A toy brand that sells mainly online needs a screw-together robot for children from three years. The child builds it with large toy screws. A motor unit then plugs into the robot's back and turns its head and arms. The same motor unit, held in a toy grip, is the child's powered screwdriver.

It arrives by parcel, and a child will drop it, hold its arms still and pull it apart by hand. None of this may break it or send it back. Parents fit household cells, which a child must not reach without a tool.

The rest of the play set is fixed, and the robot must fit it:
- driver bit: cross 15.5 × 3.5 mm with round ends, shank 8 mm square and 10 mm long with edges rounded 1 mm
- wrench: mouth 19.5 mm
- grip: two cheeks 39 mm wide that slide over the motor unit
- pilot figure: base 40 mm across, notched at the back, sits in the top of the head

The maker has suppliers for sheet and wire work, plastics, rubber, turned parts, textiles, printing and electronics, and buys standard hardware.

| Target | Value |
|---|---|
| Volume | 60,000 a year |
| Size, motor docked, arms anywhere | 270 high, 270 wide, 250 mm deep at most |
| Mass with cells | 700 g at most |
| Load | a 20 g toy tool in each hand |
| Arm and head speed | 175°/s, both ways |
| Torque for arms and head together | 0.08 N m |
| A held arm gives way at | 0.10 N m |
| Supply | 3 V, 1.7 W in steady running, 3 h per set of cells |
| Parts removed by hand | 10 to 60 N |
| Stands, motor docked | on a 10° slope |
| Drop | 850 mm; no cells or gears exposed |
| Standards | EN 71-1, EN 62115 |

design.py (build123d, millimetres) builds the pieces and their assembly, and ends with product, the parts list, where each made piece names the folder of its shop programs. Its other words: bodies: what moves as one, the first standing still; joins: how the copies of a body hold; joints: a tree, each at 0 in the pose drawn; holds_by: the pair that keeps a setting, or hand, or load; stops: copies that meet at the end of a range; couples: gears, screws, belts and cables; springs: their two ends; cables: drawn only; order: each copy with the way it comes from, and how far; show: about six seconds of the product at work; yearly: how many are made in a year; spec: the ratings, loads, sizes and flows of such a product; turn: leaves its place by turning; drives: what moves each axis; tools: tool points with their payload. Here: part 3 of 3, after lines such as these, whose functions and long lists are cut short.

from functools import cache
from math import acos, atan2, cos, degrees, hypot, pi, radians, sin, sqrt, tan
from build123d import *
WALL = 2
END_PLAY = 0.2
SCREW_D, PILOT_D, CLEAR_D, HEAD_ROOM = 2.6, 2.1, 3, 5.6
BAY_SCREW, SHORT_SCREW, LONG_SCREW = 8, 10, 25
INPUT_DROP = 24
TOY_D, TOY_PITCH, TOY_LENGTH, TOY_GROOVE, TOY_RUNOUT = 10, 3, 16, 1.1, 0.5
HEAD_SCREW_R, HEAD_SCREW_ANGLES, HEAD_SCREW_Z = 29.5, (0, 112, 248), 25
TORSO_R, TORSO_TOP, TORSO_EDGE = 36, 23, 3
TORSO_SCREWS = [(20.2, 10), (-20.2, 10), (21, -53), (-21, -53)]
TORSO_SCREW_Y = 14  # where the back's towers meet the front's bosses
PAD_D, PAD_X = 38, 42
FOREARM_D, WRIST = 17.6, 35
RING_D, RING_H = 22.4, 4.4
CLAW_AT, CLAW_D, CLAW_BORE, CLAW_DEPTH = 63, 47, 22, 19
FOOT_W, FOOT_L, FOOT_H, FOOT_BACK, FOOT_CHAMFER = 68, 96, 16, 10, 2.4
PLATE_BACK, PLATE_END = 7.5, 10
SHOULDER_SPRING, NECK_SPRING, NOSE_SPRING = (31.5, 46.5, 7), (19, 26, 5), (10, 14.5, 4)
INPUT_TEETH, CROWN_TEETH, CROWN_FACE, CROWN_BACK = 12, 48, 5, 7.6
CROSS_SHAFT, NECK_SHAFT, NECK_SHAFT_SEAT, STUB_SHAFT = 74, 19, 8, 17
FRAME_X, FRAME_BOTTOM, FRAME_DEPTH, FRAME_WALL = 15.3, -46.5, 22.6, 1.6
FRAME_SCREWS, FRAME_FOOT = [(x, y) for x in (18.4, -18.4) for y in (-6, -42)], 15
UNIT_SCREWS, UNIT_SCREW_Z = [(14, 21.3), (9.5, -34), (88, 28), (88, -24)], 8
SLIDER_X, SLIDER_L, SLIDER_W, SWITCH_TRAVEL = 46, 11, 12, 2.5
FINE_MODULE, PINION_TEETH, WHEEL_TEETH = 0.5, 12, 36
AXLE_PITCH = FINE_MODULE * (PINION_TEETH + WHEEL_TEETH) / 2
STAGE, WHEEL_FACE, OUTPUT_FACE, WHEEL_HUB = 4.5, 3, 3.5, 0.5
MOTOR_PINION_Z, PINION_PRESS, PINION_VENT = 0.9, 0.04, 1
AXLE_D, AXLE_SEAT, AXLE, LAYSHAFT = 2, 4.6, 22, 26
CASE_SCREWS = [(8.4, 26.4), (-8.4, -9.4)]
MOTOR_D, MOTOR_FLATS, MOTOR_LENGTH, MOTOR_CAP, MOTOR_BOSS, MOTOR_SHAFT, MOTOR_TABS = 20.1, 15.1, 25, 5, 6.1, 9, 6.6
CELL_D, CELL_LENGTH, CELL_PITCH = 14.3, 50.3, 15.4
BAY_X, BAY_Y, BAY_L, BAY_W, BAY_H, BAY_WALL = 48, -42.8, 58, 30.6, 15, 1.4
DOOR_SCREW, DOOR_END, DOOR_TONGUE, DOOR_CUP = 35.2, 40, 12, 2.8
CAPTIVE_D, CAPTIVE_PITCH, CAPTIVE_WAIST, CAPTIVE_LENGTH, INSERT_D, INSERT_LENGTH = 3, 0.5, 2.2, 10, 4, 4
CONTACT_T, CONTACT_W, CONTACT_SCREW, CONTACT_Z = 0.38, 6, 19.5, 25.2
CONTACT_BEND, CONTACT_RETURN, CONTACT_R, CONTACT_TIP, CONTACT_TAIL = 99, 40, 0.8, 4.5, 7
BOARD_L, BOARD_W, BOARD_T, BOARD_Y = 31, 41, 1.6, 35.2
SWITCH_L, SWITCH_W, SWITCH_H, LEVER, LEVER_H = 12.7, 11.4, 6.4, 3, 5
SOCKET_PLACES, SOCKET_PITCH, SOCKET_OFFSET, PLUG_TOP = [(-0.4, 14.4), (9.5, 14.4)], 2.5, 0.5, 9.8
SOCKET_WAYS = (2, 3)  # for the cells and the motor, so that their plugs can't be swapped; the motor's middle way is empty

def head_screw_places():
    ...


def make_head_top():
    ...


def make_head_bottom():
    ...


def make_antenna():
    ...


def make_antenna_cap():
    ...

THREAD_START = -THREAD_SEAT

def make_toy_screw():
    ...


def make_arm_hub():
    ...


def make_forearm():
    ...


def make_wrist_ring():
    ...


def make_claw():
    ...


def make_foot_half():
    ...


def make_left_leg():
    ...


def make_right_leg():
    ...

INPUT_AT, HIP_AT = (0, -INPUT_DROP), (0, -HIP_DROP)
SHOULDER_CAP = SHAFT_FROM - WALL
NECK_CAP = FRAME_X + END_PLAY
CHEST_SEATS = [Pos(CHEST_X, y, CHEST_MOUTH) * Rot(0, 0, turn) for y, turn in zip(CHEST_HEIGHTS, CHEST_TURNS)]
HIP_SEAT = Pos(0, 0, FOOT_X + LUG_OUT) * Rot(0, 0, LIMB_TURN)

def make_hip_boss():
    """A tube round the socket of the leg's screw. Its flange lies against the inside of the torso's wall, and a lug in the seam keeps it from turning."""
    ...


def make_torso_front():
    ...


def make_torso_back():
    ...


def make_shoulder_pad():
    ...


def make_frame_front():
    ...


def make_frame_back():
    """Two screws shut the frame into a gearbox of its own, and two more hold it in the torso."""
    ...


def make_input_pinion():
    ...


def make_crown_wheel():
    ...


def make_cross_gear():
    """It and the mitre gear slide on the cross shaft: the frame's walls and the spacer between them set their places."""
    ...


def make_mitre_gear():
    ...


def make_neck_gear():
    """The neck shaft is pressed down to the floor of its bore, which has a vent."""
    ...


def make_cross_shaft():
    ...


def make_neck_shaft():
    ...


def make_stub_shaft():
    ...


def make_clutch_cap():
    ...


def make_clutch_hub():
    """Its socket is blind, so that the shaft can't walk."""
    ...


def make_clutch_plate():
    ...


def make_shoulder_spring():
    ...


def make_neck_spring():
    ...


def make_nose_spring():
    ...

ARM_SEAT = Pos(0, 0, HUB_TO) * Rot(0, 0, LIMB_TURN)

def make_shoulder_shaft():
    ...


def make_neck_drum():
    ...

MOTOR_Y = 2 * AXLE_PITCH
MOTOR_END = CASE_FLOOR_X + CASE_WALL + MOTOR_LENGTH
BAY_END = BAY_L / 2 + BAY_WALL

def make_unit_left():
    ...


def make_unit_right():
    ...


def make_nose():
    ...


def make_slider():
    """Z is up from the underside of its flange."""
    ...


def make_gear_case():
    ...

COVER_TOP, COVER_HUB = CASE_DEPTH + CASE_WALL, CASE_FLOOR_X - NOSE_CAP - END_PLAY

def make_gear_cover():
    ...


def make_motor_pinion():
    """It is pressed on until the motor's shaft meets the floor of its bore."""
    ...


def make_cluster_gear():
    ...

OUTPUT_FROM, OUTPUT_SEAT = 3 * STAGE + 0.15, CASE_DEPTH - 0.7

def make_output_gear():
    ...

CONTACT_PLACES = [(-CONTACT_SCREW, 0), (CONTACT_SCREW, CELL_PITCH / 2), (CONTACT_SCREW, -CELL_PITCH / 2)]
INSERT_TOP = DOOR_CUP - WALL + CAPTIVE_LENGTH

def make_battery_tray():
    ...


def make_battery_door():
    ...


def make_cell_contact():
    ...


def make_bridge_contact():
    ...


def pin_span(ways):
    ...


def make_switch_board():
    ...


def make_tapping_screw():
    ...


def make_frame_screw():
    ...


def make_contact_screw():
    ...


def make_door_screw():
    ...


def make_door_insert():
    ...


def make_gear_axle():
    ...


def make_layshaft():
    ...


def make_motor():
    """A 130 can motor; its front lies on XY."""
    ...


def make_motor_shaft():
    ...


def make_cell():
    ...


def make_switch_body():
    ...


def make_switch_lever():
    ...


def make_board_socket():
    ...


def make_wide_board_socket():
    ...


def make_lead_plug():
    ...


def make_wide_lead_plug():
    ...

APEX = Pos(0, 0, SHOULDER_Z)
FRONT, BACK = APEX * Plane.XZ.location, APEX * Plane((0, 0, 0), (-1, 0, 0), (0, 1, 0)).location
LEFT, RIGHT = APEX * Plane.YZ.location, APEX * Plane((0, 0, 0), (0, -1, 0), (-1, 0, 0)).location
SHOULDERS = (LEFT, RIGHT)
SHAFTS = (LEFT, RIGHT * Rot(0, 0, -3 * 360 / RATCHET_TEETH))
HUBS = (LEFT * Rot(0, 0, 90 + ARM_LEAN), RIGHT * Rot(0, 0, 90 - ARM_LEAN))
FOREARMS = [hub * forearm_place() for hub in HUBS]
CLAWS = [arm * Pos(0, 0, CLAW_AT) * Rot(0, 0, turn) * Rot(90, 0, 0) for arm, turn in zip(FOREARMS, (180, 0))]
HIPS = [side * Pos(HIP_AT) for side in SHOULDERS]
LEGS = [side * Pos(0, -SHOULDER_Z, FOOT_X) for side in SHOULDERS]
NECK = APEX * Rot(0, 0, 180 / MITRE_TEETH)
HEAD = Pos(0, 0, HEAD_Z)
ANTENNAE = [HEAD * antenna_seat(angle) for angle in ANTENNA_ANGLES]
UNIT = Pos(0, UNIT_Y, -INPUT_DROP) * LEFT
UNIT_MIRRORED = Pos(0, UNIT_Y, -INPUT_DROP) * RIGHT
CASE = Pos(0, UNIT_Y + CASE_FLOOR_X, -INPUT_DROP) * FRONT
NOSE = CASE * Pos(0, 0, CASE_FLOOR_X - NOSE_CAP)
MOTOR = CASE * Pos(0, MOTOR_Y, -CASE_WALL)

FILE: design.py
CLUSTERS = [CASE * Pos(0, y, 0.15 + k * STAGE) * Rot(0, 0, turn) for k, (y, turn) in enumerate(((AXLE_PITCH, 180 / PINION_TEETH), (0, 0), (AXLE_PITCH, 180 / PINION_TEETH)))]
CLUTCHES = [LEFT * Pos(0, 0, SHOULDER_CAP), RIGHT * Pos(0, 0, SHOULDER_CAP), NECK * Pos(0, 0, NECK_CAP), NOSE]
BAY = UNIT * Pos(BAY_X, BAY_Y) * Rot(-90, 0, 0)
CONTACTS = [BAY * Pos(x, y, CONTACT_Z) * Rot(0, 0, 0 if x > 0 else 180) for x, y in CONTACT_PLACES]
BOARD = UNIT * Pos(SLIDER_X, BOARD_Y) * Rot(-90, 0, 0)
SOCKETS = [BOARD * Pos(place) * Rot(180, 0, 0) for place in SOCKET_PLACES]
TOY_SCREWS = [*[shaft * ARM_SEAT for shaft in SHAFTS], *[hip * HIP_SEAT for hip in HIPS], *[FRONT * seat for seat in CHEST_SEATS]]
FLIP = Rot(180, 0, 0)
DRUMS = [*[shaft * Pos(0, 0, SHOULDER_CAP) for shaft in SHAFTS], *CLUTCHES[2:]]
SCREWS = {
    "head": [HEAD * Pos(x, y, HEAD_SCREW_Z - WALL) * FLIP for x, y in head_screw_places()],
    "torso": [BACK * Pos(x, y, WALL - TORSO_SCREW_Y) for x, y in TORSO_SCREWS],
    "cover": [CASE * Pos(x, y, COVER_TOP) for x, y in CASE_SCREWS],
    "unit": [UNIT_MIRRORED * Pos(-x, y, WALL - UNIT_SCREW_Z) for x, y in UNIT_SCREWS],
    "gearbox": [FRONT * Pos(x, y, WALL) for x, y in FRAME_SCREWS[1:3]],
}

if __name__ == "__main__":
    toy_screw, screw, frame_screw, cell = make_toy_screw(), make_tapping_screw(), make_frame_screw(), make_cell()
    shoulder_spring, contact_screw = make_shoulder_spring(), make_contact_screw()
    assembly = Compound(children=[
        BACK * make_torso_back(),  # Torso back-1
        FRONT * make_torso_front(),  # Torso front-1
        BACK * make_frame_back(),  # Gear frame back-1
        FRONT * make_frame_front(),  # Gear frame front-1
        *[FRONT * Pos(x, y, WALL) * frame_screw for x, y in FRAME_SCREWS[::3]],  # Frame screw
        BACK * Pos(INPUT_AT) * make_input_pinion(),  # Input pinion-1
        LEFT * Pos(INPUT_AT) * make_crown_wheel(),  # Crown wheel-1
        LEFT * Pos(0, 0, -CROSS_SHAFT / 2) * make_cross_shaft(),  # Cross shaft-1
        LEFT * make_cross_gear(),  # Cross gear-1
        RIGHT * make_mitre_gear(),  # Mitre gear-1
        NECK * make_neck_gear(),  # Neck gear-1
        NECK * Pos(0, 0, NECK_SHAFT_SEAT) * make_neck_shaft(),  # Neck shaft-1
        CASE * Pos(0, 0, OUTPUT_SEAT) * make_stub_shaft(),  # Stub shaft-1
        *[place * make_clutch_cap() for place in DRUMS],  # Clutch cap
        *[place * make_clutch_hub() for place in CLUTCHES],  # Clutch hub
        *[place * make_clutch_plate() for place in DRUMS],  # Clutch plate
        *[place * Pos(0, 0, PLATE_BACK) * shoulder_spring for place in CLUTCHES[:2]],  # Shoulder spring
        CLUTCHES[2] * Pos(0, 0, PLATE_BACK) * make_neck_spring(),  # Neck spring-1
        CLUTCHES[3] * Pos(0, 0, PLATE_BACK) * make_nose_spring(),  # Nose spring-1
        NECK * make_neck_drum(),  # Neck drum-1
        HEAD * make_head_bottom(),  # Head bottom-1
        HEAD * make_head_top(),  # Head top-1
        *[seat * make_antenna() for seat in ANTENNAE],  # Antenna
        *[seat * make_antenna_cap() for seat in ANTENNAE],  # Antenna cap
        *[side * make_shoulder_pad() for side in SHOULDERS],  # Shoulder pad
        *[shaft * make_shoulder_shaft() for shaft in SHAFTS],  # Shoulder shaft
        *[hub * make_arm_hub() for hub in HUBS],  # Arm hub
        *[arm * make_forearm() for arm in FOREARMS],  # Forearm
        *[arm * Pos(0, 0, WRIST + RING_H / 2 + 0.1) * make_wrist_ring() for arm in FOREARMS],  # Wrist ring
        *[place * make_claw() for place in CLAWS],  # Claw
        *[hip * make_hip_boss() for hip in HIPS],  # Hip boss
        LEGS[0] * make_left_leg(),  # Left leg-1
        LEGS[1] * make_right_leg(),  # Right leg-1
        *[leg * Pos(way * FOOT_BACK, 0) * Rot(0, 180, 0) * make_foot_half() for leg, way in zip(LEGS, (1, -1))],  # Foot half
        TOY_SCREWS[0] * toy_screw,  # Blue toy screw-1
        TOY_SCREWS[1] * toy_screw,  # Orange toy screw-1
        TOY_SCREWS[2] * toy_screw,  # Pink toy screw-1
        TOY_SCREWS[3] * toy_screw,  # Red toy screw-1
        TOY_SCREWS[4] * toy_screw,  # Green toy screw-1
        TOY_SCREWS[5] * toy_screw,  # Blue toy screw-2
        UNIT * make_unit_left(),  # Motor unit left shell-1
        UNIT_MIRRORED * make_unit_right(),  # Motor unit right shell-1
        NOSE * make_nose(),  # Nose-1
        CASE * make_gear_case(),  # Gear case-1
        CASE * make_gear_cover(),  # Gear cover-1
        CASE * Pos(0, 0, -AXLE_SEAT) * make_gear_axle(),  # Gear axle-1
        CASE * Pos(0, AXLE_PITCH, -AXLE_SEAT) * make_layshaft(),  # Layshaft-1
        MOTOR * make_motor(),  # Motor-1
        MOTOR * make_motor_shaft(),  # Motor shaft-1
        CASE * Pos(0, MOTOR_Y, MOTOR_PINION_Z) * make_motor_pinion(),  # Motor pinion-1
        *[place * make_cluster_gear() for place in CLUSTERS],  # Cluster gear
        CASE * make_output_gear(),  # Output gear-1
        BAY * make_battery_tray(),  # Battery tray-1
        BAY * make_battery_door(),  # Battery door-1
        BAY * Pos(DOOR_SCREW, 0, INSERT_TOP) * make_door_insert(),  # Door insert-1
        BAY * Pos(DOOR_SCREW, 0, DOOR_CUP - WALL) * FLIP * make_door_screw(),  # Door screw-1
        CONTACTS[0] * make_bridge_contact(),  # Bridge contact-1
        *[place * make_cell_contact() for place in CONTACTS[1:]],  # Cell contact
        *[place * Pos(0, 0, CONTACT_T) * contact_screw for place in CONTACTS],  # Contact screw
        *[BAY * Pos(-way * CELL_LENGTH / 2, way * CELL_PITCH / 2, BAY_H / 2) * Rot(0, way * 90, 0) * cell for way in (1, -1)],  # Cell
        BOARD * make_switch_board(),  # Switch board-1
        BOARD * Pos(0, 0, BOARD_T) * make_switch_body(),  # Slide switch-1
        BOARD * Pos(0, 0, BOARD_T) * make_switch_lever(),  # Slide switch lever-1
        BOARD * Pos(0, 0, BOARD_T + SWITCH_H + END_PLAY) * make_slider(),  # Slider-1
        SOCKETS[0] * make_board_socket(),  # Board socket-1
        SOCKETS[1] * make_wide_board_socket(),  # Wide board socket-1
        SOCKETS[0] * make_lead_plug(),  # Lead plug-1
        SOCKETS[1] * make_wide_lead_plug(),  # Wide lead plug-1
        *[place * screw for places in SCREWS.values() for place in places],  # Tapping screw
    ])


# ---------------------------------------------------------------- product

GREY, PURPLE, RED, ORANGE, WHITE = "#9b9d9c plastic", "#7b46a5 plastic", "#d4202a plastic", "#f28a1e plastic", "#eeeade plastic"
POM = "acetal (POM)"
X, Y = [1, 0, 0], [0, 1, 0]


def at(place, *point):
    return list((place * Pos(*point or (0, 0, 0))).position)


def way(place, sign=1):
    return list(Plane(place).z_dir * sign)


def made(folder, material, finish, **more):
    return {"folder": folder, "material": material, "finish": finish, **more}


def copies(name, *numbers):
    return [f"{name}-{number}" for number in numbers]


def screws(use):
    uses = [key for key, places in SCREWS.items() for _ in places]
    return [f"Tapping screw-{number}" for number, key in enumerate(uses, 1) if key == use]


def put(names, place=None, travel=30, sign=1):
    step = {"put": [names] if isinstance(names, str) else names}
    return step if place is None else {**step, "from": way(place, sign), "travel": travel}


def screw_in(name, seat):
    return {**put(name, TOY_SCREWS[seat], TOY_LENGTH + 2), "lead": TOY_PITCH, "at": at(TOY_SCREWS[seat])}


def roll_in(name, point, axis, angle, into_mesh):
    """A gear is lowered beside its mate, moved into mesh, and rolled on the line of contact down into its bearings."""
    return {"put": [name], "turn": {"at": point, "axis": axis, "angle": angle}, "path": [into_mesh, [0, -30, 0]]}


def hinge(name, body, place, on="torso", **more):
    return {"name": name, "type": "hinge", "on": on, "moves": body, "at": at(place), "axis": way(place), **more}


def mesh(follows, drive, ratio, *between):
    return {"follows": follows, "drive": drive, "ratio": ratio, "between": list(between)}


def clutch_steps(drum, spring, number):
    place = CLUTCHES[number - 1]
    return [put(f"Clutch cap-{number}"), *[put(part, place, 20) for part in (f"Clutch hub-{number}", f"Clutch plate-{number}", spring)], put(drum, place, 45)]


def socket_threads(*seats):
    return [{"male": False, "d": TOY_D, "pitch": TOY_PITCH, "from": at(seat, 0, 0, THREAD_START + TOY_PITCH), "to": at(seat, 0, 0, THREAD_START)} for seat in seats]


def lead(colour, *points):
    """A wire through points of the motor unit, each with its direction."""
    return {"d": 1.2, "finish": f"{colour} plastic", "through": [["torso", at(UNIT, *point), [towards[2], towards[0], towards[1]]] for point, towards in points]}


def plug_end(socket, side):
    """Where a lead leaves its plug, in the motor unit."""
    x, y = SOCKET_PLACES[socket]
    return SLIDER_X + x + side * pin_span(SOCKET_WAYS[socket]) / 2, BOARD_Y - PLUG_TOP, -y


def cell_lead(colour, side):
    x, y, z = plug_end(0, side)
    eye = BAY_X + CONTACT_SCREW + WALL - CONTACT_TAIL, BAY_Y + CONTACT_Z + CONTACT_T, side * CELL_PITCH / 2
    return lead(colour, (eye, (0, 1, 0)), ((x + 9, -2, -5 + side * 4), (-0.4, 1, -0.6)), ((x, y - 12, z), (0, 1, 0)), ((x, y, z), (0, 1, 0)))


def motor_lead(colour, side):
    x, y, z = plug_end(1, side)
    low, tab = 12 + side * 1.5, -side * MOTOR_TABS
    return lead(colour, ((x, y, z), (0, -1, 0)), ((x, y - 7, z), (0, -1, 0)), ((x + 10, low, z), (1, 0, 0)), ((MOTOR_END + 10, low, (z + tab) / 2), (1, 0.3, 0.6)),
                ((MOTOR_END + 15, (low + MOTOR_Y) / 2, tab), (0, 1, 0)), ((MOTOR_END + 9, MOTOR_Y, tab), (-1, 0, 0)), ((MOTOR_END + 3, MOTOR_Y, tab), (-1, 0, 0)))


TOY_SCREW = [{"male": True, "d": TOY_D, "pitch": TOY_PITCH, "from": [0, 0, 0], "to": [0, 0, -TOY_LENGTH]}]
MOTOR_NAME = "small brushed DC motor 130, 3 V, 12000 rpm"
SWITCH_NAME = "slide switch DPDT, on-off-on with detents, 6 pins, 12.7 x 11.4, 2.5 mm travel, 5 A 28 V DC"
STAGE_RATIO = WHEEL_TEETH / PINION_TEETH

product = {
    "name": "Take-apart screw robot toy with plug-in motor unit",
    "yearly": 60000,
    "pieces": {
        "Torso back": made("torso_back", "ABS", GREY),
        "Torso front": made("torso_front", "ABS", GREY, threads=socket_threads(*CHEST_SEATS)),
        "Gear frame back": made("frame_back", "ABS", "#55585a plastic"),
        "Gear frame front": made("frame_front", "ABS", "#55585a plastic"),
        "Input pinion": made("input_pinion", POM, WHITE),
        "Crown wheel": made("crown_wheel", POM, WHITE),
        "Cross gear": made("cross_gear", POM, WHITE),
        "Mitre gear": made("mitre_gear", POM, WHITE),
        "Neck gear": made("neck_gear", POM, "#2a2a2a plastic"),
        "Cross shaft": made("cross_shaft", "free-cutting steel 11SMnPb30", "zinc steel"),
        "Neck shaft": made("neck_shaft", "free-cutting steel 11SMnPb30", "zinc steel"),
        "Stub shaft": made("stub_shaft", "free-cutting steel 11SMnPb30", "zinc steel"),
        "Clutch cap": made("clutch_cap", "ABS", GREY),
        "Clutch hub": made("clutch_hub", POM, WHITE),
        "Clutch plate": made("clutch_plate", "PA6", WHITE),
        "Shoulder spring": made("shoulder_spring", "spring steel", "steel"),
        "Neck spring": made("neck_spring", "spring steel", "steel"),
        "Nose spring": made("nose_spring", "spring steel", "steel"),
        "Neck drum": made("neck_drum", "ABS", GREY),
        "Head bottom": made("head_bottom", "ABS", GREY),
        "Head top": made("head_top", "ABS", GREY),
        "Antenna": made("antenna", "ABS", GREY),
        "Antenna cap": made("antenna_cap", "ABS", GREY),
        "Shoulder pad": made("shoulder_pad", "ABS", PURPLE),
        "Shoulder shaft": made("shoulder_shaft", "ABS", GREY, threads=socket_threads(ARM_SEAT)),
        "Arm hub": made("arm_hub", "ABS", PURPLE),
        "Forearm": made("forearm", "ABS", GREY),
        "Wrist ring": made("wrist_ring", "ABS", PURPLE),
        "Claw": made("claw", "ABS", GREY),
        "Hip boss": made("hip_boss", "ABS", GREY, threads=socket_threads(HIP_SEAT)),
        "Left leg": made("left_leg", "ABS", GREY),
        "Right leg": made("right_leg", "ABS", GREY),
        "Foot half": made("foot_half", "ABS", GREY),
        "Blue toy screw": made("toy_screw", "PP", "#22b2d8 plastic", threads=TOY_SCREW),
        "Orange toy screw": made("toy_screw", "PP", "#f2622a plastic", threads=TOY_SCREW),
        "Pink toy screw": made("toy_screw", "PP", "#f570a6 plastic", threads=TOY_SCREW),
        "Red toy screw": made("toy_screw", "PP", "#e8203a plastic", threads=TOY_SCREW),
        "Green toy screw": made("toy_screw", "PP", "#1fa83a plastic", threads=TOY_SCREW),
        "Motor unit left shell": made("unit_left", "ABS", RED),
        "Motor unit right shell": made("unit_right", "ABS", RED),
        "Nose": made("nose", "ABS", ORANGE),
        "Slider": made("slider", "ABS", ORANGE),
        "Gear case": made("gear_case", "ABS", "#55585a plastic"),
        "Gear cover": made("gear_cover", "ABS", "#55585a plastic"),
        "Motor pinion": made("motor_pinion", POM, WHITE),
        "Cluster gear": made("cluster_gear", POM, WHITE),
        "Output gear": made("output_gear", POM, WHITE),
        "Battery tray": made("battery_tray", "ABS", RED),
        "Battery door": made("battery_door", "ABS", RED, threads=[
            {"male": False, "d": CAPTIVE_D, "pitch": CAPTIVE_PITCH, "from": [DOOR_SCREW, 0, DOOR_CUP - WALL], "to": [DOOR_SCREW, 0, DOOR_CUP]}]),
        "Bridge contact": made("bridge_contact", "phosphor bronze", "nickel", flexible=True),
        "Cell contact": made("cell_contact", "phosphor bronze", "nickel", flexible=True),
        "Switch board": made("switch_board", "FR4", "green plastic"),
        "Tapping screw": {"bought": f"TAPPING {SCREW_D}x{SHORT_SCREW}"},
        "Frame screw": {"bought": f"TAPPING {SCREW_D}x{LONG_SCREW}"},
        "Contact screw": {"bought": f"TAPPING {SCREW_D}x{BAY_SCREW}"},
        "Gear axle": {"bought": f"ISO2338 {AXLE_D}x{AXLE}"},
        "Layshaft": {"bought": f"ISO2338 {AXLE_D}x{LAYSHAFT}"},
        "Door screw": {"bought": "captive pan-head screw M3 x 10, waisted shank, cross recess", "material": "steel", "finish": "zinc steel", "grams": 0.7,
                       "threads": [{"male": True, "d": CAPTIVE_D, "pitch": CAPTIVE_PITCH, "from": [0, 0, INSERT_LENGTH - CAPTIVE_LENGTH], "to": [0, 0, -CAPTIVE_LENGTH]}]},
        "Door insert": {"bought": f"INSERT M{CAPTIVE_D}x{INSERT_LENGTH}"},
        "Cell": {"bought": "CELL AA", "grams": 23},
        "Motor": {"bought": MOTOR_NAME, "material": "steel", "finish": "zinc steel", "grams": 16.6},
        "Motor shaft": {"bought": MOTOR_NAME, "material": "steel", "finish": "steel", "grams": 0.3},
        "Slide switch": {"bought": SWITCH_NAME, "material": "zinc steel", "finish": "zinc steel", "grams": 2.4},
        "Slide switch lever": {"bought": SWITCH_NAME, "material": "pom", "finish": "black plastic", "grams": 0.1},
        "Board socket": {"bought": "JST XH header B2B-XH-A, 2 ways, 3 A", "material": "PA6", "finish": "white plastic", "grams": 0.25},
        "Lead plug": {"bought": "JST XH plug XHP-2 with crimped contacts, 3 A", "material": "PA6", "finish": "white plastic", "grams": 0.25},
        "Wide board socket": {"bought": "JST XH header B3B-XH-A, 3 ways, 3 A", "material": "PA6", "finish": "white plastic", "grams": 0.35},
        "Wide lead plug": {"bought": "JST XH plug XHP-3 with crimped contacts, 3 A", "material": "PA6", "finish": "white plastic", "grams": 0.3},
    },
    "bodies": {
        "torso": ["Torso back-1"],
        "rotor": ["Motor shaft-1", "Motor pinion-1"],
        "first cluster": ["Cluster gear-1"],
        "second cluster": ["Cluster gear-2"],
        "third cluster": ["Cluster gear-3"],
        "nose": ["Output gear-1", "Stub shaft-1", "Clutch hub-4", "Clutch plate-4", "Clutch cap-4", "Nose spring-1", "Nose-1"],
        "input pinion": ["Input pinion-1"],
        "crown wheel": ["Crown wheel-1"],
        "cross shaft": ["Cross shaft-1", "Cross gear-1", "Mitre gear-1", "Clutch hub-1", "Clutch hub-2"],
        "left arm": ["Shoulder shaft-1", "Clutch cap-1", "Clutch plate-1", "Shoulder spring-1", "Arm hub-1", "Forearm-1", "Blue toy screw-1"],
        "right arm": ["Shoulder shaft-2", "Clutch cap-2", "Clutch plate-2", "Shoulder spring-2", "Arm hub-2", "Forearm-2", "Orange toy screw-1"],
        "left claw": ["Claw-1", "Wrist ring-1"],
        "right claw": ["Claw-2", "Wrist ring-2"],
        "head": ["Neck gear-1", "Neck shaft-1", "Clutch hub-3", "Clutch plate-3", "Clutch cap-3", "Neck spring-1", "Neck drum-1", "Head bottom-1", "Head top-1",
                 *copies("Antenna", 1, 2, 3, 4), *copies("Antenna cap", 1, 2, 3, 4), *screws("head")],
        "slider": ["Slide switch lever-1", "Slider-1"],
    },
    "joins": [
        ["Motor pinion-1", "Motor shaft-1", "press"],
        *[[axle, "Gear case-1", "press"] for axle in ("Gear axle-1", "Layshaft-1")],
        ["Output gear-1", "Stub shaft-1", "press"],
        ["Neck gear-1", "Neck shaft-1", "press"],
        ["Door insert-1", "Battery tray-1", "press"],  # its knurl is melted in
        *[[cap, drum, "snap"] for cap, drum in zip(copies("Clutch cap", 1, 2, 3, 4), ("Shoulder shaft-1", "Shoulder shaft-2", "Neck drum-1", "Nose-1"))],
        *[[f"Forearm-{side}", f"Arm hub-{side}", "glue"] for side in (1, 2)],
        *[[f"Wrist ring-{side}", f"Claw-{side}", "glue"] for side in (1, 2)],
        *[[part, f"Antenna-{k}", "glue"] for k in (1, 2, 3, 4) for part in (f"Antenna cap-{k}", "Head top-1")],
        ["Foot half-1", "Left leg-1", "glue"],
        ["Foot half-2", "Right leg-1", "glue"],
        *[[f"Claw-{side}", f"Forearm-{side}", "snap"] for side in (1, 2)],
        ["Head bottom-1", "Neck drum-1", "snap"],
        ["Motor unit left shell-1", "Torso back-1", "snap"],
        ["Motor unit right shell-1", "Torso back-1", "snap"],
        *[[part, "Switch board-1", "solder"] for part in ("Slide switch-1", "Board socket-1", "Wide board socket-1")],
        ["Lead plug-1", "Board socket-1", "press"], ["Wide lead plug-1", "Wide board socket-1", "press"],  # plugged in, and pulled out by hand
    ],

    "joints": [
        hinge("left shoulder", "left arm", LEFT * Pos(0, 0, PAD_X)),
        hinge("right shoulder", "right arm", LEFT * Pos(0, 0, -PAD_X)),
        hinge("neck", "head", NECK * Pos(0, 0, TORSO_TOP)),
        hinge("left wrist", "left claw", FOREARMS[0] * Pos(0, 0, WRIST), "left arm", holds_by=["Claw-1", "Forearm-1"]),
        hinge("right wrist", "right claw", FOREARMS[1] * Pos(0, 0, WRIST), "right arm", holds_by=["Claw-2", "Forearm-2"]),
        hinge("cross shaft", "cross shaft", LEFT),
        hinge("crown wheel", "crown wheel", LEFT * Pos(INPUT_AT)),
        hinge("input pinion", "input pinion", FRONT * Pos(0, -INPUT_DROP, -FRAME_DEPTH)),
        hinge("nose", "nose", NOSE),
        hinge("third cluster", "third cluster", CLUSTERS[2]),
        hinge("second cluster", "second cluster", CLUSTERS[1]),
        hinge("first cluster", "first cluster", CLUSTERS[0]),
        hinge("rotor", "rotor", MOTOR),
        {"name": "switch", "type": "slide", "on": "torso", "moves": "slider", "at": at(BOARD, 0, 0, BOARD_T + SWITCH_H), "axis": Y,
         "range": [-SWITCH_TRAVEL, SWITCH_TRAVEL], "holds_by": ["Slide switch lever-1", "Slide switch-1"]},
    ],
    "stops": [{"joint": "switch", "at": end, "between": ["Slider-1", "Motor unit left shell-1"]} for end in (-SWITCH_TRAVEL, SWITCH_TRAVEL)],
    "couples": [
        # The shoulders' clutches turn as one until an arm is held, and then slip tooth by tooth
        mesh("cross shaft", "left shoulder", 1, "Clutch hub-1", "Clutch plate-1"),
        mesh("right shoulder", "cross shaft", 1, "Clutch plate-2", "Clutch hub-2"),
        mesh("neck", "cross shaft", 1, "Neck gear-1", "Mitre gear-1"),
        mesh("crown wheel", "cross shaft", -1, "Crown wheel-1", "Cross gear-1"),
        mesh("input pinion", "crown wheel", CROWN_TEETH / INPUT_TEETH, "Input pinion-1", "Crown wheel-1"),
        mesh("nose", "input pinion", 1, "Nose-1", "Input pinion-1"),  # a square post in a socket
        mesh("third cluster", "nose", -STAGE_RATIO, "Cluster gear-3", "Output gear-1"),
        mesh("second cluster", "third cluster", -STAGE_RATIO, "Cluster gear-2", "Cluster gear-3"),
        mesh("first cluster", "second cluster", -STAGE_RATIO, "Cluster gear-1", "Cluster gear-2"),
        mesh("rotor", "first cluster", -STAGE_RATIO, "Motor pinion-1", "Cluster gear-1"),
    ],
    "springs": [{"copy": copy, "from": [body, at(place, 0, 0, PLATE_BACK)], "to": [body, at(place, 0, 0, PLATE_BACK + spring[0])]} for copy, body, place, spring in zip(
        ("Shoulder spring-1", "Shoulder spring-2", "Neck spring-1", "Nose spring-1"), ("left arm", "right arm", "head", "nose"), CLUTCHES, (SHOULDER_SPRING, SHOULDER_SPRING, NECK_SPRING, NOSE_SPRING))],
    # One motor turns both arms and the head: 9500 rpm and 0.5 mN m through 324 to 1, half lost in the gears; the clutch sets the peak.
    "drives": [{"joint": "left shoulder", "by": ["Motor-1", "Motor shaft-1"], "rated": 0.08, "peak": 0.1, "speed": 175}],
    "tools": [{"on": f"Claw-{side}", "at": at(place, 0, -CLAW_BORE / 2, 0), "payload_kg": 0.02} for side, place in enumerate(CLAWS, 1)],
    # Supply: one rail, 3 V from two AA cells in series through the bridge contact. The motor takes 0.43 A running and 2.1 A (3.5 mN m) at each start,
    # and under 3 A when it is thrown into reverse; switch and plugs bear that. The nose's clutch slips at 0.8 A, which the cells give down to 1.8 V,
    # so that a held nose or a jam in the torso doesn't stall the motor. A jam in the reducer draws 1.1 to 1.5 A, and opens the fuse.
    # Cell contacts - red and black lead - plug of two ways - resettable fuse (holds 0.5 A, trips at 1 A) - two-pole switch (forward, off, reverse) - plug of three ways - blue and yellow lead - motor.
    # The leads are soldered to contacts and motor, and 100 nF on the board lies across the motor. The switch is the driver and the stop; there is no brake, encoder, sensor or fan.
    "cables": [cell_lead("red", -1), cell_lead("black", 1), motor_lead("blue", 1), motor_lead("yellow", -1)],
    "order": [
        {"group": "left shoulder", "steps": [*clutch_steps("Shoulder shaft-1", "Shoulder spring-1", 1), put("Shoulder pad-1", LEFT, 65)]},
        {"group": "right shoulder", "steps": [*clutch_steps("Shoulder shaft-2", "Shoulder spring-2", 2), put("Shoulder pad-2", RIGHT, 65)]},
        {"group": "neck drum", "steps": clutch_steps("Neck drum-1", "Neck spring-1", 3)},
        {"group": "nose", "steps": clutch_steps("Nose-1", "Nose spring-1", 4)},
        {"group": "cross", "steps": [put("Cross gear-1"), put("Cross shaft-1", LEFT, 60), put("Mitre gear-1", RIGHT, 40)]},
        {"group": "neck", "steps": [put("Neck gear-1"), put("Neck shaft-1", NECK, 15)]},
        # The rear frame is the nest for the gears, one at a time; shut, it is one rigid unit, onto whose shafts the three clutches slide
        {"group": "gearbox", "steps": [put("Gear frame back-1"), put("@cross", FRONT, 30),
                                       roll_in("Crown wheel-1", at(APEX, 0, 0, -INPUT_DROP / 2), X, -14, [0, -0.6, -1.7]), roll_in("@neck", at(APEX), [1, 0, -1], 15, [0.8, -0.9, 1.5]),
                                       put("Gear frame front-1", FRONT, 30), put(screws("gearbox"), FRONT, 35),
                                       put("@left shoulder", LEFT, 20), put("@right shoulder", RIGHT, 20), put("@neck drum", NECK, 20)]},
        *[{"group": f"antenna {k}", "steps": [put(f"Antenna-{k}"), put(f"Antenna cap-{k}", seat * Plane.XZ.location, 12, -1)]} for k, seat in enumerate(ANTENNAE, 1)],
        {"group": "head", "steps": [put("Head top-1"), *[put(f"@antenna {k}", seat, 15) for k, seat in enumerate(ANTENNAE, 1)],
                                    put("Head bottom-1", HEAD, 45, -1), put(screws("head"), HEAD, 80, -1)]},
        *[{"group": f"{name} arm", "steps": [put(f"Arm hub-{k}"), put(f"Forearm-{k}", FOREARMS[k - 1], 15)]} for k, name in ((1, "left"), (2, "right"))],
        *[{"group": f"{name} claw", "steps": [put(f"Claw-{k}"), put(f"Wrist ring-{k}", FOREARMS[k - 1], 25, -1)]} for k, name in ((1, "left"), (2, "right"))],
        {"group": "left leg", "steps": [put("Left leg-1"), put("Foot half-1", RIGHT, 15)]},
        {"group": "right leg", "steps": [put("Right leg-1"), put("Foot half-2", LEFT, 15)]},
        {"group": "reducer", "steps": [put("Gear case-1"), put(["Gear axle-1", "Layshaft-1"], CASE), put(["Motor-1", "Motor shaft-1"], CASE, 30, -1), put("Motor pinion-1", CASE, 25),
                                       *[put(gear, CASE, 25) for gear in copies("Cluster gear", 1, 2, 3)], put("Output gear-1", CASE, 15), put("Stub shaft-1", CASE, 15),
                                       put("Gear cover-1", CASE, 25), put(screws("cover"), CASE, 15), put("@nose", CASE, 20)]},
        {"group": "bay", "steps": [put("Battery tray-1"), put("Door insert-1", BAY, 10),
                                   put(["Bridge contact-1", "Cell contact-1", "Cell contact-2"], BAY, 25), put(copies("Contact screw", 1, 2, 3), BAY, 15)]},
        {"group": "board", "steps": [put("Switch board-1"), put(["Slide switch-1", "Slide switch lever-1"], BOARD, 10), put(["Board socket-1", "Wide board socket-1"], BOARD, 10, -1),
                                     put(["Lead plug-1", "Wide lead plug-1"], BOARD, 10, -1), put("Slider-1", BOARD, 10)]},
        {"group": "motor unit", "steps": [put("Motor unit left shell-1"), put("@bay", RIGHT, 50), put("@reducer", RIGHT, 50), put("@board", RIGHT, 50),
                                          put("Motor unit right shell-1", RIGHT, 40), put(screws("unit"), RIGHT, 45), put(copies("Cell", 1, 2), BAY, 25, -1),
                                          {"put": ["Battery door-1"], "turn": {"at": at(BAY, -BAY_END - 0.4, 0, -0.35), "axis": X, "angle": -12}, "from": [0, 1, -0.4], "travel": 30},
                                          put("Door screw-1", BAY, 15, -1)]},
        put("Torso back-1"),
        put("Input pinion-1", FRONT, 70),
        put("@gearbox", FRONT, 60),
        put(copies("Frame screw", 1, 2), FRONT, 45),
        put(copies("Hip boss", 1, 2), FRONT, 30),
        put("Torso front-1", FRONT, 40),
        put(screws("torso"), BACK, 75),
        put("@head", HEAD, 45),
        put("@left leg", LEFT, 30),
        screw_in("Pink toy screw-1", 2),
        put("@right leg", RIGHT, 30),
        screw_in("Red toy screw-1", 3),
        put("@left arm", LEFT, 35),
        screw_in("Blue toy screw-1", 0),
        put("@right arm", RIGHT, 35),
        screw_in("Orange toy screw-1", 1),
        put("@left claw", FOREARMS[0], 20),
        put("@right claw", FOREARMS[1], 20),
        screw_in("Green toy screw-1", 4),
        screw_in("Blue toy screw-2", 5),
        put("@motor unit", BACK, 35),
    ],
    "show": [
        {"move": {"left wrist": 90, "right wrist": -90}, "seconds": 0.8},
        {"move": {"switch": -SWITCH_TRAVEL}, "seconds": 0.3},
        {"move": {"left shoulder": 360}, "seconds": 2.1, "steady": True},
        {"move": {"switch": 0}, "seconds": 0.3},
        {"move": {"switch": SWITCH_TRAVEL}, "seconds": 0.3},
        {"move": {"left shoulder": 0}, "seconds": 2.1, "steady": True},
        {"move": {"switch": 0, "left wrist": 0, "right wrist": 0}, "seconds": 0.8},
    ],
    "spec": {"grams": 520, "volts": 3, "watts": 1.7, "run_hours": 3, "use": "toy"},
}
